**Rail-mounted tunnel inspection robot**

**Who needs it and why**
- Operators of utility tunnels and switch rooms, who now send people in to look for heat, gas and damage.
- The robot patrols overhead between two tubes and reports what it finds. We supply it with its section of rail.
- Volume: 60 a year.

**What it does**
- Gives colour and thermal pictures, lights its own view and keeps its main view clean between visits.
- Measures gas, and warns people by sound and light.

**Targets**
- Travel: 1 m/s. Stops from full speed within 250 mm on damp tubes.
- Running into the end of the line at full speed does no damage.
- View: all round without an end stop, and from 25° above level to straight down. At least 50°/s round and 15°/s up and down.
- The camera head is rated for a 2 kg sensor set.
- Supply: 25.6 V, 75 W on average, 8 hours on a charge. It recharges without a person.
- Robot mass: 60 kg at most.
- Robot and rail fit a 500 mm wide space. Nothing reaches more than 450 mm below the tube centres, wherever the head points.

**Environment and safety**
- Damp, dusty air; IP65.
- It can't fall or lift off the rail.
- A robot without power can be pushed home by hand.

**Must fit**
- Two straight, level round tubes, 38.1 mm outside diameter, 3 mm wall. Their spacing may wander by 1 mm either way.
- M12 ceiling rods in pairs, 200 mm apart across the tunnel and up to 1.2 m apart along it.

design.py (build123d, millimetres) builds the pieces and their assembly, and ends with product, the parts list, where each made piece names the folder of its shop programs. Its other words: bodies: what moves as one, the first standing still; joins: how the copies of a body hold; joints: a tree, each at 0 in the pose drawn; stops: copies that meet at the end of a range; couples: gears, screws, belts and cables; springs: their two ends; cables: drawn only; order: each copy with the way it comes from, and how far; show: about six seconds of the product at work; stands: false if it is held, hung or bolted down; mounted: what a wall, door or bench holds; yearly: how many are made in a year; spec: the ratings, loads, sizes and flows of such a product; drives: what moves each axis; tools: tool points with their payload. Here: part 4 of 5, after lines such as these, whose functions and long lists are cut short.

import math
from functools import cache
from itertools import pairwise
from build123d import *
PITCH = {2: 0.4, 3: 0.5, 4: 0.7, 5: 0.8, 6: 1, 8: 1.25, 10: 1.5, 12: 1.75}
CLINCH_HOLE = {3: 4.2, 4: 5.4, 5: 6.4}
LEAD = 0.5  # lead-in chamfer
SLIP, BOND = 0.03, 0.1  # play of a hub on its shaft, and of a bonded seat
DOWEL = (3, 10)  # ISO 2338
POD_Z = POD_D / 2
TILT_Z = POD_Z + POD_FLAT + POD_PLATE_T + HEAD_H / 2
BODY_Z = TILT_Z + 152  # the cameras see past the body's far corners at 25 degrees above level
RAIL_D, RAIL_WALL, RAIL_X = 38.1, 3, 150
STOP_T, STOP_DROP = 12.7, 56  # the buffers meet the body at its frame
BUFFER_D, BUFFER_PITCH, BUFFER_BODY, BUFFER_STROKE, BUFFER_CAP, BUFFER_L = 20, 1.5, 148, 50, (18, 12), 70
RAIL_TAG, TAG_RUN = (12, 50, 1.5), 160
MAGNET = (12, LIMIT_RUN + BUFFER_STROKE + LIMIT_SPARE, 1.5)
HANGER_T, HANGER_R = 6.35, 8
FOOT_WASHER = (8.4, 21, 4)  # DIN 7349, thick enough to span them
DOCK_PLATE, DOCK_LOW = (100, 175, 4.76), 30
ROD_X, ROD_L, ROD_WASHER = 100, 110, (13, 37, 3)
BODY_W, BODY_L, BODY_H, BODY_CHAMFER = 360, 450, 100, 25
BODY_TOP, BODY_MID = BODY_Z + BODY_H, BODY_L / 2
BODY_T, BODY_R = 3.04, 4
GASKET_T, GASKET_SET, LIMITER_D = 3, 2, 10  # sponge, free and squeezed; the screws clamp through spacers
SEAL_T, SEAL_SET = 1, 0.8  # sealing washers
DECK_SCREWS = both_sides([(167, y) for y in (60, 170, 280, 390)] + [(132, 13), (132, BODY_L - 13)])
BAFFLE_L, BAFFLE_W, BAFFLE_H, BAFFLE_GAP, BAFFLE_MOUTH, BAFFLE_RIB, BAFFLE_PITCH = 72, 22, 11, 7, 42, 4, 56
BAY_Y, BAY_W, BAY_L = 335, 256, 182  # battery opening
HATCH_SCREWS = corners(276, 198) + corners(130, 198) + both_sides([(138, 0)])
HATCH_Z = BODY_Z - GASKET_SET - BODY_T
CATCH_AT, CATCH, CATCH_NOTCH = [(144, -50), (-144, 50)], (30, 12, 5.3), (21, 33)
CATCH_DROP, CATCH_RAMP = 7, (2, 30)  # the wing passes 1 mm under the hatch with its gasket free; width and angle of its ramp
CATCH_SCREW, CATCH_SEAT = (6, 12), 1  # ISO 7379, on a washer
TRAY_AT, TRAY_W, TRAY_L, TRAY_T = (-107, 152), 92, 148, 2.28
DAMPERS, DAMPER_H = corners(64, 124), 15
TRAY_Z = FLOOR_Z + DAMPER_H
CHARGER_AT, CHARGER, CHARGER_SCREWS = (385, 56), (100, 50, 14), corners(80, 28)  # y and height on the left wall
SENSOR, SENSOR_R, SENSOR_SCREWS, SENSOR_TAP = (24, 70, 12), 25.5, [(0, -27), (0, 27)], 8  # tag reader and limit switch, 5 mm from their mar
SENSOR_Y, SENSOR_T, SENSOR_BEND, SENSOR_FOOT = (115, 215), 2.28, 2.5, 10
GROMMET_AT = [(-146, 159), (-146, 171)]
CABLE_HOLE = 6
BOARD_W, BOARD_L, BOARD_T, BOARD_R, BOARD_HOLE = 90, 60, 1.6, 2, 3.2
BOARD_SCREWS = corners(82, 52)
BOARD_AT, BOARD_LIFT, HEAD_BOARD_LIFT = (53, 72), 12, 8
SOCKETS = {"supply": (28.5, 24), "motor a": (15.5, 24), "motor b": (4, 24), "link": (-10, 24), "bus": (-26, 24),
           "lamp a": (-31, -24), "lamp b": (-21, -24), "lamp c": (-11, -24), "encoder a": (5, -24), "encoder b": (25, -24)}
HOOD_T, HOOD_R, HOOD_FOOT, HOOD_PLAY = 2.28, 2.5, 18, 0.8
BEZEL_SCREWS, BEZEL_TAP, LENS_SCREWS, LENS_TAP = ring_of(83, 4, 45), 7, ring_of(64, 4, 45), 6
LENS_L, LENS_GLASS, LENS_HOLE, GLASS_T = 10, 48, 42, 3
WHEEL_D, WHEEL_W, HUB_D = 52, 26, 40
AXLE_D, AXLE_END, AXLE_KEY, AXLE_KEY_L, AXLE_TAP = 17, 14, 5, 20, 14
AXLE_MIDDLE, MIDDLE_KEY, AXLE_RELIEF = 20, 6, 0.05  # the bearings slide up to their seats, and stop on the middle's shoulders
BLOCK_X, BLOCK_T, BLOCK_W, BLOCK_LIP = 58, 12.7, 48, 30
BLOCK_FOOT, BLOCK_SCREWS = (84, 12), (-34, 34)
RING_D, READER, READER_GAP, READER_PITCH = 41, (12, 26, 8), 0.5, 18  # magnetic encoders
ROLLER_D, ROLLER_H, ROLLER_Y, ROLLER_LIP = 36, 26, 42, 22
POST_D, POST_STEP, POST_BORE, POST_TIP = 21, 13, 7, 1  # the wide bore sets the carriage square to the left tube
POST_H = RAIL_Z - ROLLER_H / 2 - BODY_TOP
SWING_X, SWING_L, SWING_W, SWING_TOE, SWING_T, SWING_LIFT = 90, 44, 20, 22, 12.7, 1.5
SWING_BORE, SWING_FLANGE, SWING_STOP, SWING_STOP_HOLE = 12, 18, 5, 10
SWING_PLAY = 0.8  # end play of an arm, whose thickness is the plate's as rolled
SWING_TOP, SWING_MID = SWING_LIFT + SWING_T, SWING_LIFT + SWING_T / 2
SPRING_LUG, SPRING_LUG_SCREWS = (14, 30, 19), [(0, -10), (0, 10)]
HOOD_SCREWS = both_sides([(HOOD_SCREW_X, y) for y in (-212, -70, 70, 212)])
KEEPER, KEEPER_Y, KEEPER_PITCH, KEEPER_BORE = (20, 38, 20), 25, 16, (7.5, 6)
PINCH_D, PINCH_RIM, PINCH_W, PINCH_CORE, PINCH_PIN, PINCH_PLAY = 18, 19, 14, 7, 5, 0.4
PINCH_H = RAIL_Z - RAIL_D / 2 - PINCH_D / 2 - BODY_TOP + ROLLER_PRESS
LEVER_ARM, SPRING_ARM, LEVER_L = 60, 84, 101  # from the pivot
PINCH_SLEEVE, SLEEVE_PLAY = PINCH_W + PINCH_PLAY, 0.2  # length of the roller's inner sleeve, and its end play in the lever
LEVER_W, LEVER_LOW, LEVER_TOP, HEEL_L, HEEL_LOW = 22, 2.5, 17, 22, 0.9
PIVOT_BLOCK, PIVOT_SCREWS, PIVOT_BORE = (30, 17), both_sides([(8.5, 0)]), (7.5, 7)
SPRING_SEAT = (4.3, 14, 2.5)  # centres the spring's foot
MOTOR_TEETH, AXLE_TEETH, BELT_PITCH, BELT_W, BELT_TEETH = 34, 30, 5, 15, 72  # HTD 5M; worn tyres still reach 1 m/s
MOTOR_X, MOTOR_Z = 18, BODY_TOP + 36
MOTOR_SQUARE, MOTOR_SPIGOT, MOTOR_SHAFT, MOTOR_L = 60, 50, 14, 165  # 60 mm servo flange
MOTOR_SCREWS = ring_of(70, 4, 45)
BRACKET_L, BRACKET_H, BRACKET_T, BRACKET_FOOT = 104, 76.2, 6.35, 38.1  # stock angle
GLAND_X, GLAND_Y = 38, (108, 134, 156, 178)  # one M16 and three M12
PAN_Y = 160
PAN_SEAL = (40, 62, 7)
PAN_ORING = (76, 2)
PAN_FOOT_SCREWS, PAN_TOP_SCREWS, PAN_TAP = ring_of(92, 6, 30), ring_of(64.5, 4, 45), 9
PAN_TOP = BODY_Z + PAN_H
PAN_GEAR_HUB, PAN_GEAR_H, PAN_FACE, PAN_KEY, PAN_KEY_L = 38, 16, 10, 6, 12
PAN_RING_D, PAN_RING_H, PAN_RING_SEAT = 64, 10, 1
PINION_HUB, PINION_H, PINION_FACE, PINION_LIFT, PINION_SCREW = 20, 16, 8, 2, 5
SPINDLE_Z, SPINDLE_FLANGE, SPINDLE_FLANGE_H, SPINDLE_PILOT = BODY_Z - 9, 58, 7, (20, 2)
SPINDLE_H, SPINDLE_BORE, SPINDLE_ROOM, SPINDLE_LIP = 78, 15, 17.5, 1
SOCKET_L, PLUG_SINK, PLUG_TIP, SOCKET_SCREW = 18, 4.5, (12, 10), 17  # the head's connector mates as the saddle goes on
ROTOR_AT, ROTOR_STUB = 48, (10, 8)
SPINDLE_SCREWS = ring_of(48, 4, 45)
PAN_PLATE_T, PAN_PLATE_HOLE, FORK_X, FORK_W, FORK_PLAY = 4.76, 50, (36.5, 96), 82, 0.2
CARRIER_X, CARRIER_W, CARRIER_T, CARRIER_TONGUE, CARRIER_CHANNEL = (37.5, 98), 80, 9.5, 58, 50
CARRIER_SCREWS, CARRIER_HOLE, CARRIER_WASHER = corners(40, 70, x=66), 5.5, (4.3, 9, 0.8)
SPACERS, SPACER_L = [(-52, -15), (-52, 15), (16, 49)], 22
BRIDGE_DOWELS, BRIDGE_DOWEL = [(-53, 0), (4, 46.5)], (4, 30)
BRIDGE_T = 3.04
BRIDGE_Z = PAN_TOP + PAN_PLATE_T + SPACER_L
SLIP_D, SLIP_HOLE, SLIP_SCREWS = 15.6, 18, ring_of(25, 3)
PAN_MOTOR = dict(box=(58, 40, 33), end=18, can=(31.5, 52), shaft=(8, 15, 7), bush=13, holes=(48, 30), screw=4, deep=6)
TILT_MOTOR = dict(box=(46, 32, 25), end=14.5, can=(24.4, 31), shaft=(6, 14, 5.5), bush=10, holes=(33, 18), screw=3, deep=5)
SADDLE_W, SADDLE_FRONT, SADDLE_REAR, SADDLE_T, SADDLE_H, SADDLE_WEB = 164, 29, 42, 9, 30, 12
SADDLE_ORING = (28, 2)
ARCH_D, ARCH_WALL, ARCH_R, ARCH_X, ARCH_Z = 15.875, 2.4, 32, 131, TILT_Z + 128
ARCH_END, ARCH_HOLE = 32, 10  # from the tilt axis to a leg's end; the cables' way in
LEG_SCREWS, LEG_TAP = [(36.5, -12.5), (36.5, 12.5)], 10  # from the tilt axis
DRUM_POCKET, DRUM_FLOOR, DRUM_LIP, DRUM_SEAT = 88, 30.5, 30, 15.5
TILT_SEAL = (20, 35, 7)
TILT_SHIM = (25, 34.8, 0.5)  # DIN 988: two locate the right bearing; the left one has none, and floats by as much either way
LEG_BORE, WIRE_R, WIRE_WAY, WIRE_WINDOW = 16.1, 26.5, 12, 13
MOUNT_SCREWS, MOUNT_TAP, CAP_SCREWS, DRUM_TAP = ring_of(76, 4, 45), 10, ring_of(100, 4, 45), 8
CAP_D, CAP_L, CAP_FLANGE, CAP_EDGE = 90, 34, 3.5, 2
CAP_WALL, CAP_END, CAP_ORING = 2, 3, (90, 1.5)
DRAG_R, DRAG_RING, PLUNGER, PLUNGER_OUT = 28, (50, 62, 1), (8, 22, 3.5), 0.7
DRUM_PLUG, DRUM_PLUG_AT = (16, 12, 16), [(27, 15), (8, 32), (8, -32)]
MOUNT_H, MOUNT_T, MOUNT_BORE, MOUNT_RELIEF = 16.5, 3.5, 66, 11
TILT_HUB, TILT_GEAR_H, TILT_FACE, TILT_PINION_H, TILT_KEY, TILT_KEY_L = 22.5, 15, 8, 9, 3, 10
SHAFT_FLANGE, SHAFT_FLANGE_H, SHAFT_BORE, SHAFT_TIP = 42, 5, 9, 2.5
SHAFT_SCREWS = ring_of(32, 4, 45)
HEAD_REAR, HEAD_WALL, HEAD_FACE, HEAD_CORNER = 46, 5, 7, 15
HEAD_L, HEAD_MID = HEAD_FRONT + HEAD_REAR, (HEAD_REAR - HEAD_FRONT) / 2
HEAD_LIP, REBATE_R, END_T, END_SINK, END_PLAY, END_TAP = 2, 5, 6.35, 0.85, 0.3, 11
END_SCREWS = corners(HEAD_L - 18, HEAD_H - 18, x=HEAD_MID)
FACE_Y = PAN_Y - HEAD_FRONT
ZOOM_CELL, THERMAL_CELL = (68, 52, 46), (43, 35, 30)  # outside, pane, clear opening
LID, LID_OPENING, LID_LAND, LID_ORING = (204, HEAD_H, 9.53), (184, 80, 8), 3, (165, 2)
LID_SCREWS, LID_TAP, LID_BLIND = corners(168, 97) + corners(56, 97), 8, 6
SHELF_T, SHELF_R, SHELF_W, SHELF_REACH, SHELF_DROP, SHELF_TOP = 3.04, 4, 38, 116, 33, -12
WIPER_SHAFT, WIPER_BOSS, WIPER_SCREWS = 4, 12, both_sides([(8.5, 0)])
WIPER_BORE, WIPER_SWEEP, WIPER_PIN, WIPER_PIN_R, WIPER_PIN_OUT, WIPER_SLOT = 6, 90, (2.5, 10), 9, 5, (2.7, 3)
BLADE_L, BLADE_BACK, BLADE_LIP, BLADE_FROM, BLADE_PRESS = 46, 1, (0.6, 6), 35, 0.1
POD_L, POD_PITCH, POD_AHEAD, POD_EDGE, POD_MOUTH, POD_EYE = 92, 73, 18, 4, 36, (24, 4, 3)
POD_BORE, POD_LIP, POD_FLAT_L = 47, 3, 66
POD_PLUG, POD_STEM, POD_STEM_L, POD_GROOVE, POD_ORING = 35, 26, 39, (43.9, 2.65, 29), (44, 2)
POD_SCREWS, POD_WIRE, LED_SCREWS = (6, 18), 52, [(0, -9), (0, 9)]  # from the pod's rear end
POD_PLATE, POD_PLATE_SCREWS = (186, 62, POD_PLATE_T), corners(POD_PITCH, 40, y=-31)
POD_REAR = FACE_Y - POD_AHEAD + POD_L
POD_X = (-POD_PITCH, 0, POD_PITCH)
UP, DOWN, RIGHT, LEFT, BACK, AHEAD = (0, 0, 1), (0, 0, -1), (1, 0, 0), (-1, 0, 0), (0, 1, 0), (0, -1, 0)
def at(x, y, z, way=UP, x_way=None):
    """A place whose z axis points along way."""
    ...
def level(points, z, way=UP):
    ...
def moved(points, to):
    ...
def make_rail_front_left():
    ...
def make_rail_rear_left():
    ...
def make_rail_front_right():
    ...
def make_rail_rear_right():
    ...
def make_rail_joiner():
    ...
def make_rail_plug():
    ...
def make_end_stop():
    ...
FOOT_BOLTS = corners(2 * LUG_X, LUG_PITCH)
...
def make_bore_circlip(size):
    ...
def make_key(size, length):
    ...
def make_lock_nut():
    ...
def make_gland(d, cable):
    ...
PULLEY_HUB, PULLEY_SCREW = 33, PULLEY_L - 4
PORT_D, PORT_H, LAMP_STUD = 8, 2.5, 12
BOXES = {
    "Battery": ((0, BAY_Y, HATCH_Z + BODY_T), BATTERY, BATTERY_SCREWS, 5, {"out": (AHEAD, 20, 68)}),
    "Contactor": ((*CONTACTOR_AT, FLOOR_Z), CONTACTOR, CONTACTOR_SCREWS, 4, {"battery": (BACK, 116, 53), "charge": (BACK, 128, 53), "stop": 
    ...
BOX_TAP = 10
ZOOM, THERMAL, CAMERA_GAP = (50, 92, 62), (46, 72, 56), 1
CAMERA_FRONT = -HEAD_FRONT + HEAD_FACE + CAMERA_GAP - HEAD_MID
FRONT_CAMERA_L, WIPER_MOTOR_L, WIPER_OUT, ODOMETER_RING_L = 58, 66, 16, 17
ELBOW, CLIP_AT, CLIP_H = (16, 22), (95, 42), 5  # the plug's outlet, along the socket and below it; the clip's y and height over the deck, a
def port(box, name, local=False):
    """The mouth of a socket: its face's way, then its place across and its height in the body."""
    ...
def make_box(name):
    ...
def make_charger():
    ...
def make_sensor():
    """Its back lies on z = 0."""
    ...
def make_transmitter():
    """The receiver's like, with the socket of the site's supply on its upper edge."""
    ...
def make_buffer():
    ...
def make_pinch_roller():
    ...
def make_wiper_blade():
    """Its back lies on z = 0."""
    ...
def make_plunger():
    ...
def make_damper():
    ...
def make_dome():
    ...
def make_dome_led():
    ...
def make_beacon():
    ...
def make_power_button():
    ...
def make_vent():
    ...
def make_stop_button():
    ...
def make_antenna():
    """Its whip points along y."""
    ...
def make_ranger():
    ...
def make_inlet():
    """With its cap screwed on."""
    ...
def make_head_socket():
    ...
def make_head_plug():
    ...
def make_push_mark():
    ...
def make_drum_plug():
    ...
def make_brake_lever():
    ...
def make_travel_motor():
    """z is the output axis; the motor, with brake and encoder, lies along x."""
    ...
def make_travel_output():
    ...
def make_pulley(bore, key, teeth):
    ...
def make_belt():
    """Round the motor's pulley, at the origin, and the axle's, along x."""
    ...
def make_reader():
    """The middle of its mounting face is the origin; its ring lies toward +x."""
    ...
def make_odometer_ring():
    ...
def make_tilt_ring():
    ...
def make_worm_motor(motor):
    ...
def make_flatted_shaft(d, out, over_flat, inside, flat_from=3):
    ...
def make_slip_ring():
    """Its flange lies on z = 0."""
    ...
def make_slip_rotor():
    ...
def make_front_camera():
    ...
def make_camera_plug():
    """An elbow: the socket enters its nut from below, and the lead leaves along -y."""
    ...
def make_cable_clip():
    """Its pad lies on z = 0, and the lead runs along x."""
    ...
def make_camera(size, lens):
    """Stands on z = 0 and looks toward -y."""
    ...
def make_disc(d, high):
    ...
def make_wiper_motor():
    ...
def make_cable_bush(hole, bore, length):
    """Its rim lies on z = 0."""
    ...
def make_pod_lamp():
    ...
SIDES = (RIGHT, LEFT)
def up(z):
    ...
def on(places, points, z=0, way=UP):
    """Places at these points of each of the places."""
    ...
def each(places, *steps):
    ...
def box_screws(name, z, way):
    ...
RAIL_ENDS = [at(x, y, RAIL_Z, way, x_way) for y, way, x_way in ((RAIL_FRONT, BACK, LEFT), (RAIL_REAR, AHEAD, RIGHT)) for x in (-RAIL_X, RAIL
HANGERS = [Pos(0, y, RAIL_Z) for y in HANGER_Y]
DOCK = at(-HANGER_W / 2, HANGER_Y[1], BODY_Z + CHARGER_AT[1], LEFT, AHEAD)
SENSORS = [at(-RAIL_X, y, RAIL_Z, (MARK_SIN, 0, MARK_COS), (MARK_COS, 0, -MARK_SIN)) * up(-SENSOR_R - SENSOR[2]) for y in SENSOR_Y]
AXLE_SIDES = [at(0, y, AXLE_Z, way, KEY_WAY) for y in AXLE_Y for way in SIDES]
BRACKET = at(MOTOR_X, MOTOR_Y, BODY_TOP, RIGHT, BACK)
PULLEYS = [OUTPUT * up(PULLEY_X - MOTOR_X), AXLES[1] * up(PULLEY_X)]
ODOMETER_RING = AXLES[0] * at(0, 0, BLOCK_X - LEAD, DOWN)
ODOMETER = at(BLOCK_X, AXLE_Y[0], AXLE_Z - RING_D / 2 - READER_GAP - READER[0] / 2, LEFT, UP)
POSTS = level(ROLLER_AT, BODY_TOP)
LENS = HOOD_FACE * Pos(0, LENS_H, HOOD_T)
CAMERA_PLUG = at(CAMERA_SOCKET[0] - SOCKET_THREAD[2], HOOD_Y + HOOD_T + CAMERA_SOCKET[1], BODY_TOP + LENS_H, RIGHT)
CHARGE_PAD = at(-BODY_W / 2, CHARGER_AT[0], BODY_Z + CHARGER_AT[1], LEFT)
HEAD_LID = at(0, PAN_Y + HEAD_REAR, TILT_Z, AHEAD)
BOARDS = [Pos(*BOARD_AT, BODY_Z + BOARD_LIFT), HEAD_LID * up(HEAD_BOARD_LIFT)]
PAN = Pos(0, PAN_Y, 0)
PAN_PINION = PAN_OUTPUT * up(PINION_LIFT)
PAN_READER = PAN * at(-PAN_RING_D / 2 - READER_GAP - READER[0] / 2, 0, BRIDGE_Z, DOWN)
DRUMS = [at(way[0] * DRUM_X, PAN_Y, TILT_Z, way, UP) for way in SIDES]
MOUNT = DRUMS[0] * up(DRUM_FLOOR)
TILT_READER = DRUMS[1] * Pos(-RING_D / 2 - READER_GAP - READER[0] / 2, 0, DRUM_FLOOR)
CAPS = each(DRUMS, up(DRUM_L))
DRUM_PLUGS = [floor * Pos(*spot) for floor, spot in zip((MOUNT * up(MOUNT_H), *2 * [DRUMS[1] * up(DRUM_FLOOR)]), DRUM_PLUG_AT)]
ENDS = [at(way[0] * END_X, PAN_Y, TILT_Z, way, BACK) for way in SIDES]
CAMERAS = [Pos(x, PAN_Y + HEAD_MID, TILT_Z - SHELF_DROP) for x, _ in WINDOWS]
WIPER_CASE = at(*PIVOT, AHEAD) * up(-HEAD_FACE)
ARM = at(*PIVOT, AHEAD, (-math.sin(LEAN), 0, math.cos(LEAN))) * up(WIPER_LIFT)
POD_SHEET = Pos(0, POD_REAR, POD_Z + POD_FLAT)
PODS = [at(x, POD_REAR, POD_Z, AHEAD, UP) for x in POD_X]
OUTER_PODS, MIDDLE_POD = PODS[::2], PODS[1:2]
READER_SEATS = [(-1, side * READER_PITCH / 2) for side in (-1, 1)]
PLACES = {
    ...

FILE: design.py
    "Wiper pin": on([WIPER_CASE], [WIPER_PIN_AT], HEAD_FACE + WIPER_PIN_OUT - WIPER_PIN[1]),
    "Wiper spine": [ARM],
    "Wiper blade": [ARM * Pos(BLADE_FROM, 0, SPINE_LOW)],
    "Pod plate": [POD_SHEET],
    "Pod grommet": [Pos(x, POD_REAR - POD_WIRE, POD_Z + POD_BORE / 2 - LEAD) for x in POD_X],
    "Infrared pod shell": OUTER_PODS,
    "Lamp pod shell": MIDDLE_POD,
    "Pod core": PODS,
    "Pod O-ring": each(PODS, up(POD_GROOVE[2] + POD_GROOVE[1] / 2)),
    "Infrared lamp": each(OUTER_PODS, up(POD_PLUG + POD_STEM_L)),
    "Spot lamp": each(MIDDLE_POD, up(POD_PLUG + POD_STEM_L)),
    "Infrared window": each(OUTER_PODS, up(POD_L - POD_LIP)),
    "Lamp window": each(MIDDLE_POD, up(POD_L - POD_LIP)),
    "Pod eye": each(OUTER_PODS, up(POD_L - POD_LIP)),
}

# Screws, A2 stainless: standard size and places. All have a locking and sealing patch on the thread, which also shuts the
# tapped through holes of frame and camera housing. Those that pass a clearance hole into a sealed room seal under the head.
SEALING = " sealing screw, O-ring under the head"
SCREWS = {
    "Stop bolt": ("ISO4762 M10x25", each(RAIL_ENDS, at(0, 0, -STOP_T, DOWN))),
    "Foot screw": ("ISO7380 M8x20", on(HANGERS, FOOT_BOLTS, -HANGER_T / 2 - FOOT_WASHER[2], DOWN)),
    "Dock screw": ("ISO7380 M4x12", on([DOCK], CHARGER_SCREWS, DOCK_PLATE[2])),
    "Deck screw": ("ISO7380 M6x20" + SEALING, level(DECK_SCREWS, BODY_TOP)),
    "Hatch screw": ("ISO7380 M5x12" + SEALING, level(moved(HATCH_SCREWS, (0, BAY_Y)), HATCH_Z, DOWN)),
    "Battery screw": ("ISO7380 M5x12" + SEALING, box_screws("Battery", HATCH_Z, DOWN)),
    "Damper screw": ("ISO7380 M4x8" + SEALING, level(moved(DAMPERS, TRAY_AT), BODY_Z, DOWN)),
    "Tray screw": ("ISO7380 M4x8", level(moved(DAMPERS, TRAY_AT), TRAY_Z + TRAY_T)),
    "Computer screw": ("ISO7380 M4x8", box_screws("Computer", TRAY_Z, DOWN)),
    "Contactor screw": ("ISO7380 M4x10" + SEALING, box_screws("Contactor", BODY_Z, DOWN)),
    "Driver screw": ("ISO7380 M4x16" + SEALING, box_screws("Servo driver", BODY_TOP, UP)),
    "Router screw": ("ISO7380 M4x16" + SEALING, box_screws("Router", BODY_TOP, UP)),
    "Baffle screw": ("ISO10642 M4x20", box_screws("Gas module", BODY_Z - BAFFLE_H, DOWN)),
    "Charger screw": ("ISO7380 M4x12", on([CHARGE_PAD], CHARGER_SCREWS, -BODY_T, DOWN)),
    "Board screw": ("ISO4762 M3x6", on(BOARDS[:1], BOARD_SCREWS, BOARD_T)),
    "Block screw": ("ISO4762 M6x20", level(BLOCK_BOLTS, BODY_TOP + BLOCK_FOOT[1])),
    "Post screw": ("ISO4762 M6x65", each(POSTS[:2], up(POST_H + ROLLER_H + POST_TIP + 1.6))),
    "Arm post screw": ("ISO4762 M6x50", each(POSTS[2:], up(POST_H + ROLLER_H + POST_TIP + 1.6))),
    "Arm screw": ("ISO4762 M6x25", level(SWING_AT, BODY_TOP + SWING_TOP + SWING_PLAY + 1.6)),
    "Arm stop screw": ("ISO4762 M4x6", level(SWING_STOP_AT, BODY_TOP)),
    "Lug screw": ("ISO4762 M4x25", level(SPRING_LUG_BOLTS, BODY_TOP + SPRING_LUG[2])),
    "Bracket screw": ("ISO4762 M6x16", level(BRACKET_BOLTS, BODY_TOP + BRACKET_T + 1.6)),
    "Motor screw": ("ISO4762 M5x14", on([BRACKET * Pos(0, MOTOR_Z - BODY_TOP)], MOTOR_SCREWS, BRACKET_T)),
    "Pulley set screw": ("ISO4026 M5x6", [pulley * at(0, d / 2 + 6, PULLEY_SCREW, BACK) for pulley, d in zip(PULLEYS, (MOTOR_SHAFT, AXLE_MIDDLE))]),
    "Ring set screw": ("ISO4026 M5x6", [ODOMETER_RING * at(0, AXLE_MIDDLE / 2 + 6, ODOMETER_RING_L - 4, BACK)]),
    "Odometer screw": ("ISO4762 M3x12", on([ODOMETER], READER_SEATS, READER[2] - 3.2)),
    "Wheel screw": ("ISO7380 M5x12", each(AXLE_SIDES, up(RAIL_X + WHEEL_W / 2 + 2))),
    "Keeper screw": ("ISO4762 M4x20", level(KEEPER_BOLTS, BODY_TOP + KEEPER[2] - KEEPER_BORE[1])),
    "Pivot screw": ("ISO4762 M4x16", level(PIVOT_BOLTS, BODY_TOP + PIVOT_BLOCK[1] - PIVOT_BORE[1])),
    "Spring seat screw": ("ISO7380 M4x8", level(SPRING_AT, BODY_TOP + SPRING_SEAT[2])),
    "Cover screw": ("ISO7380 M4x8", level(COVER_BOLTS, BODY_TOP + HOOD_T)),
    "Tag reader screw": ("ISO7380 M4x8", on(SENSORS, SENSOR_SCREWS, -SENSOR_T, DOWN)),
    "Sensor bracket screw": ("ISO7380 M4x8", level(SENSOR_BOLTS, BODY_TOP + SENSOR_T)),
    "Hood screw": ("ISO7380 M4x8", level(moved(HOOD_SCREWS, (0, BODY_MID)), BODY_TOP + HOOD_T)),
    "Bezel screw": ("ISO4762 M3x8", on([LENS], BEZEL_SCREWS, -HOOD_T, DOWN)),
    "Lens screw": ("ISO4762 M3x10", on([LENS], LENS_SCREWS, -HOOD_T - 3, DOWN)),
    "Pan foot screw": ("ISO7380 M5x10" + SEALING, on([PAN], PAN_FOOT_SCREWS, BODY_Z, DOWN)),
    "Pan plate screw": ("ISO10642 M4x12", on([PAN], PAN_TOP_SCREWS, PAN_TOP + PAN_PLATE_T)),
    "Pan motor screw": ("ISO10642 M4x10", on([PAN], PAN_MOTOR_HOLES, PAN_TOP + PAN_PLATE_T)),
    "Carrier screw": ("ISO4762 M4x12", on([PAN], CARRIER_SCREWS, PAN_TOP + CARRIER_T + CARRIER_WASHER[2])),
    "Pinion set screw": ("ISO4026 M4x6", [PAN_PINION * at(PAN_MOTOR["shaft"][2] - PAN_MOTOR["shaft"][0] / 2 + 6, 0, PINION_SCREW, RIGHT)]),
    "Bridge screw": ("ISO4762 M4x30", on([PAN], SPACERS, BRIDGE_Z + BRIDGE_T)),
    "Slip ring screw": ("ISO4762 M3x6", on([PAN], SLIP_SCREWS, BRIDGE_Z + BRIDGE_T + 2.4)),
    "Pan reader screw": ("ISO4762 M3x8", on([PAN_READER], READER_SEATS, READER[2] - 3.2)),
    "Socket set screw": ("ISO4026 M3x8", [PAN * at(SOCKET_SCREW - 1, 0, SPINDLE_Z + SPINDLE_FLANGE_H / 2, RIGHT)]),
    "Saddle screw": ("ISO10642 M5x16", on([PAN], SPINDLE_SCREWS, SPINDLE_Z - SADDLE_T, DOWN)),
    "Leg screw": ("ISO10642 M4x12", on(DRUMS, LEG_SCREWS, DRUM_FLOOR)),
    "Mount screw": ("ISO4762 M4x25", on([MOUNT], MOUNT_SCREWS, MOUNT_H)),
    "Tilt motor screw": ("ISO10642 M3x8", on([MOUNT], TILT_MOTOR_HOLES, MOUNT_H - MOUNT_T, DOWN)),
    "Tilt reader screw": ("ISO4762 M3x12", on([TILT_READER], READER_SEATS, READER[2] - 3.2)),
    "Cap screw": ("ISO10642 M3x10", on(CAPS, CAP_SCREWS, CAP_FLANGE)),
    "Shaft screw": ("ISO10642 M4x12", on(ENDS, SHAFT_SCREWS, END_T)),
    "Lid screw": ("ISO7380 M4x16", on([HEAD_LID], LID_SCREWS, -LID[2], DOWN)),
    "Shelf screw": ("ISO4762 M3x8", on([HEAD_LID], LID_TAPS[len(BOARD_SCREWS):], SHELF_T)),
    "End plate screw": ("ISO10642 M4x16", on(ENDS, END_SCREWS, END_T)),
    "Camera screw": ("ISO7380 M3x8", on(CAMERAS, CAMERA_HOLES, -SHELF_T, DOWN)),
    "Head board screw": ("ISO4762 M3x14", on(BOARDS[1:], BOARD_SCREWS, BOARD_T)),

    "Wiper motor screw": ("ISO4762 M2x10" + SEALING, on([WIPER_CASE], WIPER_SCREWS, HEAD_FACE)),
    "Wiper set screw": ("ISO4026 M3x6", [ARM * at(0, -7.5, WIPER_BORE / 2, AHEAD)]),
    "Pod screw": ("ISO10642 M4x16", on([POD_SHEET], [(x, -y) for x in POD_X for y in POD_SCREWS], POD_PLATE[2])),
    "Pod plate screw": ("ISO7380 M4x10", on([POD_SHEET], POD_PLATE_SCREWS, 0, DOWN)),
    "Pod lamp screw": ("ISO4762 M3x10", on(PODS, LED_SCREWS, POD_PLUG + POD_STEM_L + 4)),
}
PLACES |= {name: places for name, (_, places) in SCREWS.items()}


def placed(piece, name):
    return [place * piece for place in PLACES[name]]


def screws(name):
    return placed(make_fastener(SCREWS[name][0]), name)


if __name__ == "__main__":
    assembly = Compound(children=[
        *placed(make_rail_front_left(), "Rail front left"),  # Rail front left
        *placed(make_rail_rear_left(), "Rail rear left"),  # Rail rear left
        *placed(make_rail_front_right(), "Rail front right"),  # Rail front right
        *placed(make_rail_rear_right(), "Rail rear right"),  # Rail rear right
        *placed(make_rail_joiner(), "Rail joiner"),  # Rail joiner
        *placed(make_rail_plug(), "Rail plug"),  # Rail plug
        *placed(make_end_stop(), "End stop"),  # End stop
        *placed(make_buffer(), "Buffer"),  # Buffer
        *placed(make_nut(BUFFER_D, 30, 10), "Buffer nut"),  # Buffer nut
        *placed(make_rail_mark(*RAIL_TAG), "Rail tag"),  # Rail tag
        *placed(make_rail_mark(*MAGNET), "Limit magnet"),  # Limit magnet
        *placed(make_rail_lug(), "Rail lug"),  # Rail lug
        *placed(make_hanger(), "Hanger"),  # Hanger
        *placed(make_ring(*FOOT_WASHER), "Foot washer"),  # Foot washer
        *placed(make_dock_plate(), "Dock plate"),  # Dock plate
        *placed(make_transmitter(), "Charge transmitter"),  # Charge transmitter
        *placed(turned((0, -ROD_L), (12, -ROD_L, 1), (12, 0, 1), (0, 0)), "Ceiling rod"),  # Ceiling rod
        *placed(make_ring(*ROD_WASHER), "Rod washer"),  # Rod washer
        *placed(make_nut(12, 18, 10.8), "Rod nut"),  # Rod nut
        *placed(make_body_shell(), "Body shell"),  # Body shell
        *placed(make_body_front(), "Body front"),  # Body front
        *placed(make_body_rear(), "Body rear"),  # Body rear
        *placed(make_body_frame(), "Body frame"),  # Body frame
        *placed(make_lifting_stud(), "Lifting stud"),  # Lifting stud
        *placed(make_deck_gasket(), "Deck gasket"),  # Deck gasket
        *placed(make_ring(6.4, LIMITER_D, GASKET_SET), "Deck spacer"),  # Deck spacer
        *placed(make_battery_hatch(), "Battery hatch"),  # Battery hatch
        *placed(make_hatch_gasket(), "Hatch gasket"),  # Hatch gasket
        *placed(make_ring(5.3, LIMITER_D, GASKET_SET), "Hatch spacer"),  # Hatch spacer
        *placed(make_clinch_nut(5), "Hatch nut"),  # Hatch nut
        *placed(make_ring(5.3, 10, CATCH_SEAT), "Catch washer"),  # Catch washer
        *placed(make_ring(6.2, 10, CATCH_DROP - CATCH_SEAT), "Catch spacer"),  # Catch spacer
        *placed(make_hatch_catch(), "Hatch catch"),  # Hatch catch
        *placed(make_ring(6.4, 10, CATCH_SEAT + CATCH_SCREW[1] - CATCH_DROP - CATCH[2]), "Catch spring"),  # Catch spring
        *placed(make_shoulder_screw(), "Catch screw"),  # Catch screw
        *placed(make_computer_tray(), "Computer tray"),  # Computer tray
        *placed(make_damper(), "Damper"),  # Damper
        *placed(make_box("Battery"), "Battery"),  # Battery
        *placed(make_box("Contactor"), "Contactor"),  # Contactor
        *placed(make_box("Computer"), "Computer"),  # Computer
        *placed(make_box("Servo driver"), "Servo driver"),  # Servo driver
        *placed(make_box("Router"), "Router"),  # Router
        *placed(make_box("Gas module"), "Gas module"),  # Gas module
        *placed(make_gas_gasket(), "Gas gasket"),  # Gas gasket
        *placed(make_gas_baffle(), "Gas baffle"),  # Gas baffle
        *placed(make_axis_board(), "Axis board"),  # Axis board
        *placed(make_ring(3, CLINCH_HOLE[3], BOARD_LIFT), "Board standoff"),  # Board standoff
        *placed(make_dome(), "Warning dome"),  # Warning dome
        *placed(make_dome_led(), "Warning LED"),  # Warning LED
        *placed(make_beacon(), "Beacon"),  # Beacon
        *placed(make_ring(16, 22, SEAL_T), "Lamp seal"),  # Lamp seal
        *placed(make_nut(16, 22, 5), "Lamp nut"),  # Lamp nut
        *placed(make_power_button(), "Power button"),  # Power button
        *placed(make_ring(19, 25, SEAL_T), "Button seal"),  # Button seal
        *placed(make_nut(19, 22, 2.5), "Button nut"),  # Button nut
        *placed(make_vent(), "Vent"),  # Vent
        *placed(make_ring(12, 19, SEAL_T), "Vent seal"),  # Vent seal
        *placed(make_nut(12, 17, 5), "Vent nut"),  # Vent nut
        *placed(make_stop_button(), "Stop button"),  # Stop button
        *placed(make_ring(22, 29, SEAL_T), "Stop button seal"),  # Stop button seal
        *placed(make_nut(22, 26, 4), "Stop button nut"),  # Stop button nut
        *placed(make_ranger(), "Rear sensor"),  # Rear sensor
        *placed(make_inlet(), "Supply socket"),  # Supply socket
        *placed(make_antenna(), "Antenna"),  # Antenna
        *placed(make_ring(8, 14, SEAL_T), "Antenna seal"),  # Antenna seal
        *placed(make_nut(8, 13, 4), "Antenna nut"),  # Antenna nut
        *placed(make_charger(), "Charge receiver"),  # Charge receiver
        *placed(make_charger_gasket(), "Charger gasket"),  # Charger gasket
        *placed(make_push_mark(), "Push mark"),  # Push mark
        *placed(make_deck(), "Deck"),  # Deck
        *placed(make_deck_insert(), "Deck insert"),  # Deck insert
        *placed(make_bearing_block(), "Bearing block"),  # Bearing block
        *placed(make_axle(), "Axle"),  # Axle
        *placed(make_outer_ring(6003), "Axle bearing outer"),  # Axle bearing outer
        *placed(make_inner_ring(6003), "Axle bearing inner"),  # Axle bearing inner
        *placed(make_shaft_circlip(17), "Axle circlip"),  # Axle circlip
        *placed(make_key(AXLE_KEY, AXLE_KEY_L), "Wheel key"),  # Wheel key
        *placed(make_wheel_hub(), "Wheel hub"),  # Wheel hub
        *placed(make_tyre(), "Tyre"),  # Tyre
        *placed(make_ring(5.5, 18, 2), "Wheel washer"),  # Wheel washer
        *placed(make_motor_bracket(), "Motor bracket"),  # Motor bracket
        *placed(make_ring(6.4, 12, 1.6), "Bracket washer"),  # Bracket washer
        *placed(make_travel_motor(), "Travel motor"),  # Travel motor
        *placed(make_travel_output(), "Travel output"),  # Travel output
        *placed(make_brake_lever(), "Brake lever"),  # Brake lever
        *placed(make_pulley(MOTOR_SHAFT, AXLE_KEY, MOTOR_TEETH), "Motor pulley"),  # Motor pulley
        *placed(make_pulley(AXLE_MIDDLE, MIDDLE_KEY, AXLE_TEETH), "Axle pulley"),  # Axle pulley
        *placed(make_key(AXLE_KEY, AXLE_KEY_L), "Pulley key"),  # Pulley key
        *placed(make_key(MIDDLE_KEY, AXLE_KEY_L), "Axle key"),  # Axle key
        *placed(make_belt(), "Belt"),  # Belt
        *placed(make_odometer_ring(), "Odometer ring"),  # Odometer ring
        *placed(make_reader(), "Odometer reader"),  # Odometer reader
        *placed(make_roller_post(), "Roller post"),  # Roller post
        *placed(make_arm_post(), "Arm post"),  # Arm post
        *placed(make_roller_arm(), "Roller arm"),  # Roller arm
        *placed(make_arm_pivot(), "Arm pivot"),  # Arm pivot
        *placed(make_ring(6.4, SWING_FLANGE, 1.6), "Arm washer"),  # Arm washer
        *placed(make_spring_lug(), "Spring lug"),  # Spring lug
        *placed(make_roller_spring(), "Roller spring"),  # Roller spring
        *placed(make_guide_roller(), "Guide roller"),  # Guide roller
        *placed(make_outer_ring(6000), "Roller bearing outer"),  # Roller bearing outer
        *placed(make_inner_ring(6000), "Roller bearing inner"),  # Roller bearing inner
        *placed(make_ring(6.4, 12, 1.6), "Post washer"),  # Post washer
        *placed(make_keeper(), "Keeper"),  # Keeper
        *placed(make_pivot_block(), "Pivot block"),  # Pivot block
        *placed(make_pinch_lever(), "Pinch lever"),  # Pinch lever
        *placed(make_pin(PINCH_PIN, LEVER_W), "Pinch pin"),  # Pinch pin
        *placed(make_pinch_roller(), "Pinch roller"),  # Pinch roller
        *placed(make_ring(PINCH_PIN + SLIP, PINCH_CORE, PINCH_SLEEVE), "Pinch bearing"),  # Pinch bearing
        *placed(make_pinch_spring(), "Pinch spring"),  # Pinch spring
        *placed(make_ring(*SPRING_SEAT), "Spring seat"),  # Spring seat
        *placed(make_sensor_bracket(), "Sensor bracket"),  # Sensor bracket
        *placed(make_sensor(), "Tag reader"),  # Tag reader
        *placed(make_sensor(), "Limit switch"),  # Limit switch
        *placed(make_ring(2.2, CABLE_HOLE + 0.4, 13), "Deck grommet"),  # Deck grommet
        *placed(make_gland(16, 6.4), "Power gland"),  # Power gland
        *placed(make_gland(12, 4.9), "Signal gland"),  # Signal gland
        *placed(make_ring(16, 20, SEAL_T), "Power gland seal"),  # Power gland seal
        *placed(make_ring(12, 16, SEAL_T), "Signal gland seal"),  # Signal gland seal
        *placed(make_cable_clip(), "Cable clip"),  # Cable clip
        *placed(make_hood(), "Hood"),  # Hood
        *placed(make_hood_front(), "Hood front"),  # Hood front
        *placed(make_hood_rear(), "Hood rear"),  # Hood rear
        *placed(make_notch_cover(), "Notch cover"),  # Notch cover
        *placed(make_corner_window(), "Corner window"),  # Corner window
        *placed(make_name_plate(), "Name plate"),  # Name plate
        *placed(make_lens_bezel(), "Lens bezel"),  # Lens bezel
        *placed(make_lens_ring(), "Lens ring"),  # Lens ring
        *placed(make_disc(LENS_GLASS, GLASS_T), "Lens glass"),  # Lens glass
        *placed(make_front_camera(), "Front camera"),  # Front camera
        *placed(make_camera_plug(), "Camera plug"),  # Camera plug
        *placed(make_pan_housing(), "Pan housing"),  # Pan housing
        *placed(make_o_ring(*PAN_ORING), "Pan O-ring"),  # Pan O-ring
        *placed(make_lip_seal(*PAN_SEAL), "Pan seal"),  # Pan seal
        *placed(make_outer_ring(6006), "Pan bearing outer"),  # Pan bearing outer
        *placed(make_inner_ring(6006), "Pan bearing inner"),  # Pan bearing inner
        *placed(make_pan_spindle(), "Pan spindle"),  # Pan spindle
        *placed(make_pan_spacer(), "Pan spacer"),  # Pan spacer
        *placed(make_pin(*DOWEL), "Plate dowel"),  # Plate dowel
        *placed(make_pin(*BRIDGE_DOWEL), "Bridge dowel"),  # Bridge dowel
        *placed(make_key(PAN_KEY, PAN_KEY_L), "Pan key"),  # Pan key
        *placed(make_pan_gear(), "Pan gear"),  # Pan gear
        *placed(make_lock_nut(), "Pan lock nut"),  # Pan lock nut
        *placed(make_ring(50, PAN_RING_D, PAN_RING_H), "Pan encoder ring"),  # Pan encoder ring
        *placed(make_reader(), "Pan encoder reader"),  # Pan encoder reader
        *placed(make_pan_motor_plate(), "Pan motor plate"),  # Pan motor plate
        *placed(make_pan_motor_carrier(), "Pan motor carrier"),  # Pan motor carrier
        *placed(make_ring(*CARRIER_WASHER), "Carrier washer"),  # Carrier washer
        *placed(make_worm_motor(PAN_MOTOR), "Pan motor"),  # Pan motor
        *placed(make_flatted_shaft(*PAN_MOTOR["shaft"], PAN_MOTOR["box"][2] - 2.1), "Pan output"),  # Pan output
        *placed(make_pan_pinion(), "Pan pinion"),  # Pan pinion
        *placed(make_ring(4.3, 8, SPACER_L), "Bridge spacer"),  # Bridge spacer
        *placed(make_slip_ring_bridge(), "Slip ring bridge"),  # Slip ring bridge
        *placed(make_slip_ring(), "Slip ring"),  # Slip ring
        *placed(make_slip_rotor(), "Slip ring rotor"),  # Slip ring rotor
        *placed(make_ring(ROTOR_STUB[0] - 0.4, SPINDLE_ROOM + 0.5, ROTOR_STUB[1]), "Rotor sleeve"),  # Rotor sleeve
        *placed(make_head_socket(), "Head socket"),  # Head socket
        *placed(make_saddle(), "Saddle"),  # Saddle
        *placed(make_o_ring(*SADDLE_ORING), "Saddle O-ring"),  # Saddle O-ring
        *placed(make_pin(*DOWEL), "Saddle dowel"),  # Saddle dowel
        *placed(make_head_plug(), "Head plug"),  # Head plug
        *placed(make_arch(), "Arch"),  # Arch
        *placed(make_arch_lug(), "Arch lug"),  # Arch lug
        *placed(make_ring(ARCH_HOLE - 1, ARCH_HOLE - BOND, 6), "Arch sleeve"),  # Arch sleeve
        *placed(make_drum(), "Drum"),  # Drum
        *placed(make_drum_cap(), "Drum cap"),  # Drum cap
        *placed(make_type_plate(), "Type plate"),  # Type plate
        *placed(make_plunger(), "Drag plunger"),  # Drag plunger
        *placed(make_drum_plug(), "Drum plug"),  # Drum plug
        *placed(make_o_ring(*CAP_ORING), "Cap O-ring"),  # Cap O-ring
        *placed(make_lip_seal(*TILT_SEAL), "Tilt seal"),  # Tilt seal
        *placed(make_outer_ring(6003), "Tilt bearing outer"),  # Tilt bearing outer
        *placed(make_inner_ring(6003), "Tilt bearing inner"),  # Tilt bearing inner
        *placed(make_ring(*TILT_SHIM), "Tilt shim"),  # Tilt shim
        *placed(make_bore_circlip(35), "Drum circlip"),  # Drum circlip
        *placed(make_tilt_motor_mount(), "Tilt motor mount"),  # Tilt motor mount
        *placed(make_worm_motor(TILT_MOTOR), "Tilt motor"),  # Tilt motor
        *placed(make_flatted_shaft(*TILT_MOTOR["shaft"], TILT_MOTOR["box"][2] - 2.1), "Tilt output"),  # Tilt output
        *placed(make_tilt_pinion(), "Tilt pinion"),  # Tilt pinion
        *placed(make_reader(), "Tilt encoder reader"),  # Tilt encoder reader
        *placed(make_tilt_shaft(), "Tilt shaft"),  # Tilt shaft
        *placed(make_key(TILT_KEY, TILT_KEY_L), "Tilt key"),  # Tilt key
        *placed(make_tilt_gear(), "Tilt gear"),  # Tilt gear
        *placed(make_tilt_ring(), "Tilt encoder ring"),  # Tilt encoder ring
        *placed(make_shaft_circlip(17), "Shaft circlip"),  # Shaft circlip
        *placed(make_cable_bush(SHAFT_BORE - BOND, 7, 10), "Shaft bush"),  # Shaft bush
        *placed(make_camera_housing(), "Camera housing"),  # Camera housing
        *placed(make_end_plate(), "End plate"),  # End plate
        *placed(make_ring(*DRAG_RING), "Drag ring"),  # Drag ring
        *placed(make_head_lid(), "Head lid"),  # Head lid
        *placed(make_lid_ring(), "Lid O-ring"),  # Lid O-ring
        *placed(make_camera_bracket(), "Camera bracket"),  # Camera bracket
        *placed(make_camera(ZOOM, 44), "Zoom camera"),  # Zoom camera
        *placed(make_camera(THERMAL, 32), "Thermal camera"),  # Thermal camera
        *placed(make_zoom_cell(), "Zoom cell"),  # Zoom cell
        *placed(make_thermal_cell(), "Thermal cell"),  # Thermal cell
        *placed(make_disc(ZOOM_CELL[1], GLASS_T), "Zoom window"),  # Zoom window
        *placed(make_disc(THERMAL_CELL[1], GLASS_T), "Thermal window"),  # Thermal window
        *placed(make_ring(3.2, 6, HEAD_BOARD_LIFT), "Board spacer"),  # Board spacer
        *placed(make_wiper_bush(), "Wiper bush"),  # Wiper bush
        *placed(make_wiper_motor(), "Wiper motor"),  # Wiper motor
        *placed(make_flatted_shaft(WIPER_SHAFT, WIPER_OUT, 3.5, 11.9, HEAD_FACE + 1), "Wiper output"),  # Wiper output
        *placed(make_lip_seal(WIPER_SHAFT, WIPER_BOSS, 5), "Wiper seal"),  # Wiper seal
        *placed(make_wiper_arm(), "Wiper arm"),  # Wiper arm
        *placed(make_pin(*WIPER_PIN), "Wiper pin"),  # Wiper pin
        *placed(make_wiper_spine(), "Wiper spine"),  # Wiper spine
        *placed(make_wiper_blade(), "Wiper blade"),  # Wiper blade
        *placed(make_pod_plate(), "Pod plate"),  # Pod plate
        *placed(make_ring(2.2, CABLE_HOLE + 0.4, 13), "Pod grommet"),  # Pod grommet
        *placed(make_pod_shell(), "Infrared pod shell"),  # Infrared pod shell
        *placed(make_pod_shell(), "Lamp pod shell"),  # Lamp pod shell
        *placed(make_pod_core(), "Pod core"),  # Pod core
        *placed(make_o_ring(*POD_ORING), "Pod O-ring"),  # Pod O-ring
        *placed(make_pod_lamp(), "Infrared lamp"),  # Infrared lamp
        *placed(make_pod_lamp(), "Spot lamp"),  # Spot lamp
        *placed(make_pod_window(), "Infrared window"),  # Infrared window
        *placed(make_pod_window(), "Lamp window"),  # Lamp window
        *placed(make_pod_eye(), "Pod eye"),  # Pod eye
        *screws("Stop bolt"),  # Stop bolt
        *screws("Foot screw"),  # Foot screw
        *screws("Dock screw"),  # Dock screw
        *screws("Deck screw"),  # Deck screw
        *screws("Hatch screw"),  # Hatch screw
        *screws("Battery screw"),  # Battery screw
        *screws("Damper screw"),  # Damper screw
        *screws("Tray screw"),  # Tray screw
        *screws("Computer screw"),  # Computer screw
        *screws("Contactor screw"),  # Contactor screw
        *screws("Driver screw"),  # Driver screw
        *screws("Router screw"),  # Router screw
        *screws("Baffle screw"),  # Baffle screw
        *screws("Charger screw"),  # Charger screw
        *screws("Board screw"),  # Board screw
        *screws("Block screw"),  # Block screw
        *screws("Post screw"),  # Post screw
        *screws("Arm post screw"),  # Arm post screw
        *screws("Arm screw"),  # Arm screw
        *screws("Arm stop screw"),  # Arm stop screw
        *screws("Lug screw"),  # Lug screw
        *screws("Bracket screw"),  # Bracket screw
        *screws("Motor screw"),  # Motor screw
        *screws("Pulley set screw"),  # Pulley set screw
        *screws("Ring set screw"),  # Ring set screw
        *screws("Odometer screw"),  # Odometer screw
        *screws("Wheel screw"),  # Wheel screw
        *screws("Keeper screw"),  # Keeper screw
        *screws("Pivot screw"),  # Pivot screw
        *screws("Spring seat screw"),  # Spring seat screw
        *screws("Cover screw"),  # Cover screw
        *screws("Tag reader screw"),  # Tag reader screw
        *screws("Sensor bracket screw"),  # Sensor bracket screw
        *screws("Hood screw"),  # Hood screw
        *screws("Bezel screw"),  # Bezel screw
        *screws("Lens screw"),  # Lens screw
        *screws("Pan foot screw"),  # Pan foot screw
        *screws("Pan plate screw"),  # Pan plate screw
        *screws("Pan motor screw"),  # Pan motor screw
        *screws("Carrier screw"),  # Carrier screw
        *screws("Pinion set screw"),  # Pinion set screw
        *screws("Bridge screw"),  # Bridge screw
        *screws("Slip ring screw"),  # Slip ring screw
        *screws("Pan reader screw"),  # Pan reader screw
        *screws("Socket set screw"),  # Socket set screw
        *screws("Saddle screw"),  # Saddle screw
        *screws("Leg screw"),  # Leg screw
        *screws("Mount screw"),  # Mount screw
        *screws("Tilt motor screw"),  # Tilt motor screw
        *screws("Tilt reader screw"),  # Tilt reader screw
        *screws("Cap screw"),  # Cap screw
        *screws("Shaft screw"),  # Shaft screw
        *screws("Lid screw"),  # Lid screw
        *screws("Shelf screw"),  # Shelf screw
        *screws("End plate screw"),  # End plate screw
        *screws("Camera screw"),  # Camera screw
        *screws("Head board screw"),  # Head board screw
        *screws("Wiper motor screw"),  # Wiper motor screw
        *screws("Wiper set screw"),  # Wiper set screw
        *screws("Pod screw"),  # Pod screw
        *screws("Pod plate screw"),  # Pod plate screw
        *screws("Pod lamp screw"),  # Pod lamp screw
    ])


# ================================================================ the product
def every(*names):
    return [f"{name}-{k + 1}" for name in names for k in range(len(PLACES[name]))]


def nth(number, *names):
    return [f"{name}-{number}" for name in names]


def made(name, material, finish, folder=None, **more):
    return {name: {"folder": folder or name.lower().replace(" ", "_"), "material": material, "finish": finish, **more}}


def bought(name, what, material, finish, grams, **more):
    return {name: {"bought": what, "material": material, "finish": finish, "grams": grams, **more}}


def standard(what, *names):
    return {name: {"bought": what} for name in names}


def tapped(d, points, z0, z1, pitch=None, male=False):
    return [{"male": male, "d": d, "pitch": pitch or PITCH[d], "from": [x, y, z0], "to": [x, y, z1]} for x, y in points]


def stud(d, pitch, length):
    return tapped(d, [(0, 0)], 0, -length, pitch, True)


def nut(name, d, pitch, flats, high, material="PA6"):
    finish, density = {"PA6": ("black plastic", 0.0011), "brass": ("nickel", 0.0085)}[material]
    return bought(name, f"hex lock nut M{d}x{pitch}, {flats} across flats, {high} high", material, finish,
                  round((0.866 * flats**2 - 0.785 * d**2) * high * density, 1), threads=tapped(d, [(0, 0)], 0, high, pitch))


def boxed(name, what, finish, grams):
    _, size, holes, d, _ = BOXES[name]
    return bought(name, what, "aluminium", finish, grams, threads=tapped(d, holes, 0, math.copysign(BOX_TAP, size[2])))


def hub_thread(bore, z):
    return [{"male": False, "d": 5, "pitch": PITCH[5], "from": [0, bore / 2, z], "to": [0, PULLEY_HUB / 2, z]}]


def pairs(first, second, how):
    """Joins each copy of first to its copy of second; second may have fewer copies."""
    a, b = every(first), every(second)
    return [[copy, b[k * len(b) // len(a)], how] for k, copy in enumerate(a)]


def put(copies, way=UP, travel=120, **more):
    return {"put": copies, "from": list(way), "travel": travel, **more}


def first(*copies):
    return {"put": list(copies)}


def built(name, steps, way=None, travel=150, **more):
    """A group that is built aside, and then put on."""
    return [{"group": name, "steps": steps}, put([f"@{name}"], way, travel, **more) if way else first(f"@{name}")]


def against(way):
    return tuple(-v for v in way)


def facing(name, number=1):
    return tuple(round(v, 4) for v in Plane(PLACES[name][number - 1]).z_dir)


def drive_in(*names, only=None):
    """Steps that bring screws, nuts, keys and washers in along their own axes."""
    steps = []
    for name in names:
        ways = {}
        for number in only or range(1, len(PLACES[name]) + 1):
            ways.setdefault(facing(name, number), []).append(f"{name}-{number}")
        steps += [put(copies, way, 35) for way, copies in ways.items()]
    return steps


def cable(d, body, *corner_list, finish="black rubber", then=None):
    """A cable along straight runs, bent round each corner (x, y, z, and a radius if over the least). then: its second body, and the first corner on it."""
    spots = [Vector(c[:3]) for c in corner_list]
    ways = [(b - a).normalized() for a, b in pairwise(spots)]
    through = [(0, spots[0], ways[0])]
    for k, (u, v) in enumerate(pairwise(ways), 1):
        reach = (*corner_list[k], 3.2 * d)[3] * math.tan(math.radians(u.get_angle(v)) / 2)
        through += [(k, spots[k] - u * reach, u), (k, spots[k] + v * reach, v)]
    through.append((len(ways), spots[-1], ways[-1]))
    through = [b for a, b in pairwise([None, *through]) if a is None or (b[1] - a[1]).length > 0.5]
    return {"d": d, "finish": finish, "through": [[then[0] if then and k >= then[1] else body, [round(v, 2) for v in p], [round(v, 3) for v in w]] for k, p, w in through]}


def socket(board, name, rise=0):
    return tuple((BOARDS[board] * Pos(*SOCKETS[name], BOARD_T + rise)).position)


def to_socket(board, name, rise):
    return [socket(board, name, rise), socket(board, name)]


def to_port(box, name, run):
    return [tuple(Vector(port(box, name)) + Vector(BOXES[box][4][name][0]) * run), port(box, name)]


def down_the_arch(side, x, y):
    """From the head's plug through arch and leg to the window in a drum."""
    low = ARCH_Z - 2.5
    return [(x, PAN_Y + y, SPINDLE_Z - PLUG_SINK), (x, PAN_Y + y, low), (side * ARCH_X, PAN_Y + y, low, ARCH_R - 2), (side * ARCH_X, PAN_Y + y, TILT_Z + WIRE_R)]


def in_body(*points):
    """Corners whose heights count from the body's underside."""
    return [(x, y, BODY_Z + z) for x, y, z in points]


def in_head(*points):
    """Corners that count from the middle of the tilt axis."""
    return [(x, PAN_Y + y, TILT_Z + z) for x, y, z in points]


def from_rear(spot, stud, run):
    """Out of a stud in the rear wall."""
    end = BODY_L + SEAL_SET - stud
    return in_body((spot[0], end, spot[1]), (spot[0], end - run, spot[1]))


def from_sensor(k):
    """Out of a sensor's end, and down through its grommet."""
    (x, y), end = GROMMET_AT[k], (SENSORS[k] * Pos(0, (0.5 - k) * SENSOR[1], SENSOR[2] / 2)).position
    return [tuple(end), (end.X, y, end.Z), (x, y, BODY_TOP + 9)]


def hood_loop():
    """From the front camera's plug round under the camera, and through the clip to the gland: 300 mm are free, of which lifting the hood off takes 160."""
    x, y, z = (CAMERA_PLUG * Pos(0, -ELBOW[1], ELBOW[0])).position
    low, high, eye = BODY_TOP + 6, BODY_TOP + CLIP_AT[1], BLOCK_X - CLIP_H
    return [(x, y, z), (x, y, low), (x, 20, low), (-50, 20, low), (-50, 74, high), (eye, 74, high), (eye, 128, high), (GLAND_X, GLAND_Y[2], high)]


def to_drum_plug(k, offset, rise):
    return [tuple((DRUM_PLUGS[k] * Pos(*offset, DRUM_PLUG[2] + z)).position) for z in (rise, 0)]


def through_the_shaft(k, offset, y, z):
    """From a plug in the left drum onto the tilt axis."""
    plug, turn = to_drum_plug(k, offset, 23)[::-1]
    return [plug, turn, (turn[0], PAN_Y + y, TILT_Z + z)]


def from_pod(x):
    wire = POD_Z + 18.5
    return [(x, POD_REAR - POD_PLUG - POD_STEM_L, wire), (x, POD_REAR - POD_WIRE, wire), (x, POD_REAR - POD_WIRE, TILT_Z - 41)]


def lamp_loop(name):
    """A pod's lead doubles back under the tilt axis, and unrolls as the lid is drawn out."""
    x, z = SOCKETS[name]
    return [*in_head((x - 4, -8, -41), (x - 4, -8, -7), (x, -70, -7), (x, -70, z)), socket(1, name)]


SHEET, BAR, PROFILE = "aluminium 5052-H32", "aluminium 6061-T6", "aluminium 6063-T6"
ACETAL, EPDM, STAINLESS, TUBE = "acetal (POM)", "rubber EPDM", "stainless steel 303", "stainless steel 304"
GEAR_STEEL = "alloy steel 42CrMo4"  # cut from quenched and tempered bar
SPONGE = "foam"  # closed-cell EPDM sponge
WHITE, SLATE = "#e9e7ee paint", "#55607a paint"
TRAVEL_UNIT = "brushless servo motor 24 V 200 W 3000 rpm IP65 with encoder, spring brake and latching hand release, on a right-angle hypoid gearbox 8 to 1, 60 mm flange"
PAN_UNIT = "worm gear motor 24 V 30 rpm, 1.8 N m, gearbox 58 x 40, with flying leads"
TILT_UNIT = "worm gear motor 24 V 10 rpm, 1 N m, gearbox 46 x 32, with flying leads"
WIPER_UNIT = "planetary gear motor 22 mm, 24 V, 90 rpm, 0.25 N m, encoder"
SLIP_UNIT = "capsule slip ring 15.6 mm, 18 ways of 2 A, with Ethernet pairs"
PINCH_UNIT = "polyurethane roller 19 x 14, hollow tread, 95 Shore A, bore 5, on two sealed stainless ball bearings"
AXLE_BEARING = "ball bearing 6003-2RS C3, 17 x 35 x 10"
DOME_UNIT = "warning lamp 24 V 2 W, red LED under a smoked dome 60 mm, M16 stud"
ODOMETER_UNIT = "magnetic encoder ring and reader 41, bore 20, 16384 steps, IP67"
PAN_ENCODER = "magnetic encoder ring and reader 64, bore 50, absolute 18 bit"
TILT_ENCODER = "magnetic encoder ring and reader 41, bore 17, absolute 18 bit"

LEVER_REACH = math.hypot(LEVER_L, PINCH_H - LEVER_LOW)
LEVER_SWING = round(math.degrees(math.asin(PINCH_H / LEVER_REACH) - math.asin((PINCH_H - LEVER_LOW) / LEVER_REACH)), 2)
ARM_SWING = round(math.degrees((SWING_STOP_HOLE - CAP_HEAD[4]) / 2 / math.hypot(SWING_STOP, SWING_L)), 2)
ZOOM_REAR = PAN_Y + HEAD_MID + CAMERA_FRONT + ZOOM[1]
WIPER_REAR = FACE_Y + HEAD_FACE + WIPER_MOTOR_L
SLIP_TOP, MOTOR_PORT = BRIDGE_Z + BRIDGE_T + 4, (MOTOR_X - 10 + PORT_H, MOTOR_Z + 12)

RAIL = every("Rail front left", "Rail rear left", "Rail front right", "Rail rear right", "Rail joiner", "Rail plug", "Rail tag", "End stop", "Buffer", "Buffer nut", "Stop bolt",
             "Limit magnet", "Rail lug", "Hanger", "Foot washer", "Foot screw", "Dock plate", "Charge transmitter", "Dock screw", "Ceiling rod", "Rod washer", "Rod nut")
ON_AXLE = ("Axle bearing inner", "Axle circlip", "Wheel key", "Wheel hub", "Tyre", "Wheel washer", "Wheel screw")
MOVING = {
    "idle axle": ["Axle-1", *nth(1, *ON_AXLE), *nth(2, *ON_AXLE), *every("Odometer ring", "Ring set screw")],
    "drive axle": ["Axle-2", *nth(3, *ON_AXLE), *nth(4, *ON_AXLE), "Axle pulley-1", "Axle key-1", "Pulley set screw-2"],
    "travel output": nth(1, "Travel output", "Motor pulley", "Pulley key", "Pulley set screw"),
    "brake release": ["Brake lever-1"],
    **{f"arm {k}": [*nth(k, "Roller arm", "Arm post", "Arm post screw"), f"Post washer-{k + 2}", f"Roller bearing inner-{2 * k + 3}", f"Roller bearing inner-{2 * k + 4}"] for k in (1, 2)},
    **{f"roller {k}": [f"Guide roller-{k}", f"Roller bearing outer-{2 * k - 1}", f"Roller bearing outer-{2 * k}"] for k in range(1, 5)},
    **{f"lever {k}": [f"Pinch lever-{k}", f"Pinch pin-{2 * k - 1}", f"Pinch pin-{2 * k}", f"Pinch bearing-{k}"] for k in (1, 2)},
    **{f"pinch roller {k}": [f"Pinch roller-{k}"] for k in (1, 2)},
    **{f"catch {k}": [f"Hatch catch-{k}"] for k in (1, 2)},
    "pan output": every("Pan output", "Pan pinion", "Pinion set screw"),
    "yoke": every("Pan spindle", "Pan bearing inner", "Pan key", "Pan gear", "Pan lock nut", "Pan encoder ring", "Slip ring rotor", "Saddle", "Saddle O-ring", "Saddle screw", "Arch", "Arch lug", "Arch sleeve", "Drum", "Drum cap",
                  "Cap O-ring", "Cap screw", "Leg screw", "Tilt seal", "Tilt bearing outer", "Tilt shim", "Drum circlip", "Tilt motor mount", "Mount screw", "Tilt motor", "Tilt motor screw",
                  "Tilt encoder reader", "Tilt reader screw", "Pan spacer", "Rotor sleeve", "Head socket", "Socket set screw", "Head plug", "Saddle dowel", "Type plate", "Drag plunger", "Drum plug"),
    "tilt output": every("Tilt output", "Tilt pinion"),
    "head": every("Tilt shaft", "Tilt bearing inner", "Tilt key", "Tilt gear", "Tilt encoder ring", "Shaft circlip", "Shaft bush", "Shaft screw", "Camera housing", "End plate", "End plate screw",
                  "Head lid", "Lid O-ring", "Lid screw", "Camera bracket", "Shelf screw", "Zoom camera", "Thermal camera", "Camera screw", "Zoom cell", "Thermal cell", "Zoom window",
                  "Thermal window", "Board spacer", "Head board screw", "Wiper bush", "Wiper motor", "Wiper motor screw", "Wiper seal", "Pod plate", "Pod grommet", "Pod plate screw", "Pod screw",
                  "Infrared pod shell", "Lamp pod shell", "Pod core", "Pod O-ring", "Infrared lamp", "Spot lamp", "Pod lamp screw", "Infrared window", "Lamp window", "Pod eye",
                  "Drag ring", "Wiper pin") + ["Axis board-2"],
    "wiper": every("Wiper output", "Wiper arm", "Wiper spine", "Wiper blade", "Wiper set screw"),
}
CARRIAGE = [copy for copy in every(*PLACES) if copy not in RAIL and not any(copy in body for body in MOVING.values())]
POD_SHELLS = ("Infrared pod shell-1", "Lamp pod shell-1", "Infrared pod shell-2")
POD_WINDOWS = ("Infrared window-1", "Lamp window-1", "Infrared window-2")
POD_LAMPS = ("Infrared lamp-1", "Spot lamp-1", "Infrared lamp-2")


def hinge(name, parent, place, axis, **more):
    return {"name": name, "type": "hinge", "on": parent, "moves": more.pop("moves", name), "at": list(place), "axis": list(axis), **more}


def bearing(name, number):
    return nth(number, f"{name} bearing outer", f"{name} bearing inner")


def block_steps(k):
    """A bearing block goes onto its axle; the first carries the odometer's reader and the clip of the camera's lead."""
    way = SIDES[(k - 1) % 2]
    reader = [put(["Odometer reader-1", "Cable clip-1"], LEFT), *drive_in("Odometer screw")] if k == 1 else []
    return built(f"block {k}", [first(f"Bearing block-{k}"), put(bearing("Axle", k), way), *reader], way)


def wheel_steps(k):
    way = SIDES[(k - 1) % 2]
    return [put([f"Axle circlip-{k}"], way), *drive_in("Wheel key", only=[k]),
            *built(f"wheel {k}", [first(f"Wheel hub-{k}"), put([f"Tyre-{k}"], way)], way), *drive_in("Wheel washer", "Wheel screw", only=[k])]


def roller_steps(k):
    return [*built(f"roller {k}", [first(f"Guide roller-{k}"), put(bearing("Roller", 2 * k - 1), DOWN), put(bearing("Roller", 2 * k))], UP), put([f"Post washer-{k}"])]


def arm_steps(k):
    arm = [first(f"Roller arm-{k}"), put([f"Roller spring-{k}"], LEFT), put([f"Spring lug-{k}"], LEFT)]
    return [*drive_in("Arm stop screw", "Arm pivot", only=[k]), *built(f"arm {k}", arm, UP), *drive_in("Arm washer", "Arm screw", only=[k])]


def pinch_steps(k):
    lever = [first(f"Pinch lever-{k}"), put(nth(k, "Pinch roller", "Pinch bearing")), put([f"Pivot block-{k}"], DOWN), put([f"Pinch pin-{2 * k - 1}", f"Pinch pin-{2 * k}"], RIGHT)]
    return built(f"lever {k}", lever, UP)


def sensor_steps(k):
    name = ("Tag reader", "Limit switch")[k - 1]
    return built(f"sensor {k}", [first(f"Sensor bracket-{k}"), *drive_in(name), *drive_in("Tag reader screw", only=[2 * k - 1, 2 * k])], UP)


def pod_steps(k):
    eye = [put([f"Pod eye-{k // 2 + 1}"], AHEAD)] if k != 1 else []
    core = [first(f"Pod core-{k + 1}"), put([f"Pod O-ring-{k + 1}"], AHEAD), put([POD_LAMPS[k]], AHEAD), *drive_in("Pod lamp screw", only=[2 * k + 1, 2 * k + 2])]
    return built(f"pod {k + 1}", [first(POD_SHELLS[k]), put([POD_WINDOWS[k]], BACK), *eye, *built(f"pod core {k + 1}", core, BACK)], DOWN)


def head_end_steps(k):
    way, four = SIDES[k - 1], range(4 * k - 3, 4 * k + 1)
    end = [first(f"End plate-{k}"), put([f"Tilt shaft-{k}"], against(way)), *drive_in("Shaft screw", only=four), put([f"Drag ring-{k}"], way)]
    return [*built(f"head end {k}", end, way), *drive_in("End plate screw", only=four)]


def drum_steps(k):
    way = SIDES[k - 1]
    seated = [["Tilt shim-1"], bearing("Tilt", k), ["Tilt shim-2"]] if k == 1 else [bearing("Tilt", k)]
    drum = [first(f"Drum-{k}"), *[put(copies, way) for copies in seated], put([f"Drum circlip-{k}"], way), put(nth(k, "Tilt seal", "Drag plunger"), against(way))]
    return [*built(f"drum {k}", drum, way), put([f"Tilt key-{k}"], path=[[0, 4, 0], [40 * way[0], 0, 0]]),
            put([("Tilt gear-1", "Tilt encoder ring-1")[k - 1]], way), put([f"Shaft circlip-{k}"], way)]


IDLE_AXLE = [first("Axle-1"), put(["Odometer ring-1"], RIGHT, 180), *drive_in("Ring set screw"), *block_steps(1), *block_steps(2), *wheel_steps(1), *wheel_steps(2)]
DRIVE_AXLE = [first("Axle-2"), *drive_in("Axle key"), put(["Axle pulley-1"], RIGHT, 180), *drive_in("Pulley set screw", only=[2]),
              *block_steps(3), *block_steps(4), *wheel_steps(3), *wheel_steps(4)]
TRAVEL_DRIVE = [first("Motor bracket-1"), put(nth(1, "Travel motor", "Travel output", "Brake lever"), LEFT), *drive_in("Motor screw", "Pulley key"),
                put(["Motor pulley-1"], RIGHT), *drive_in("Pulley set screw", only=[1])]
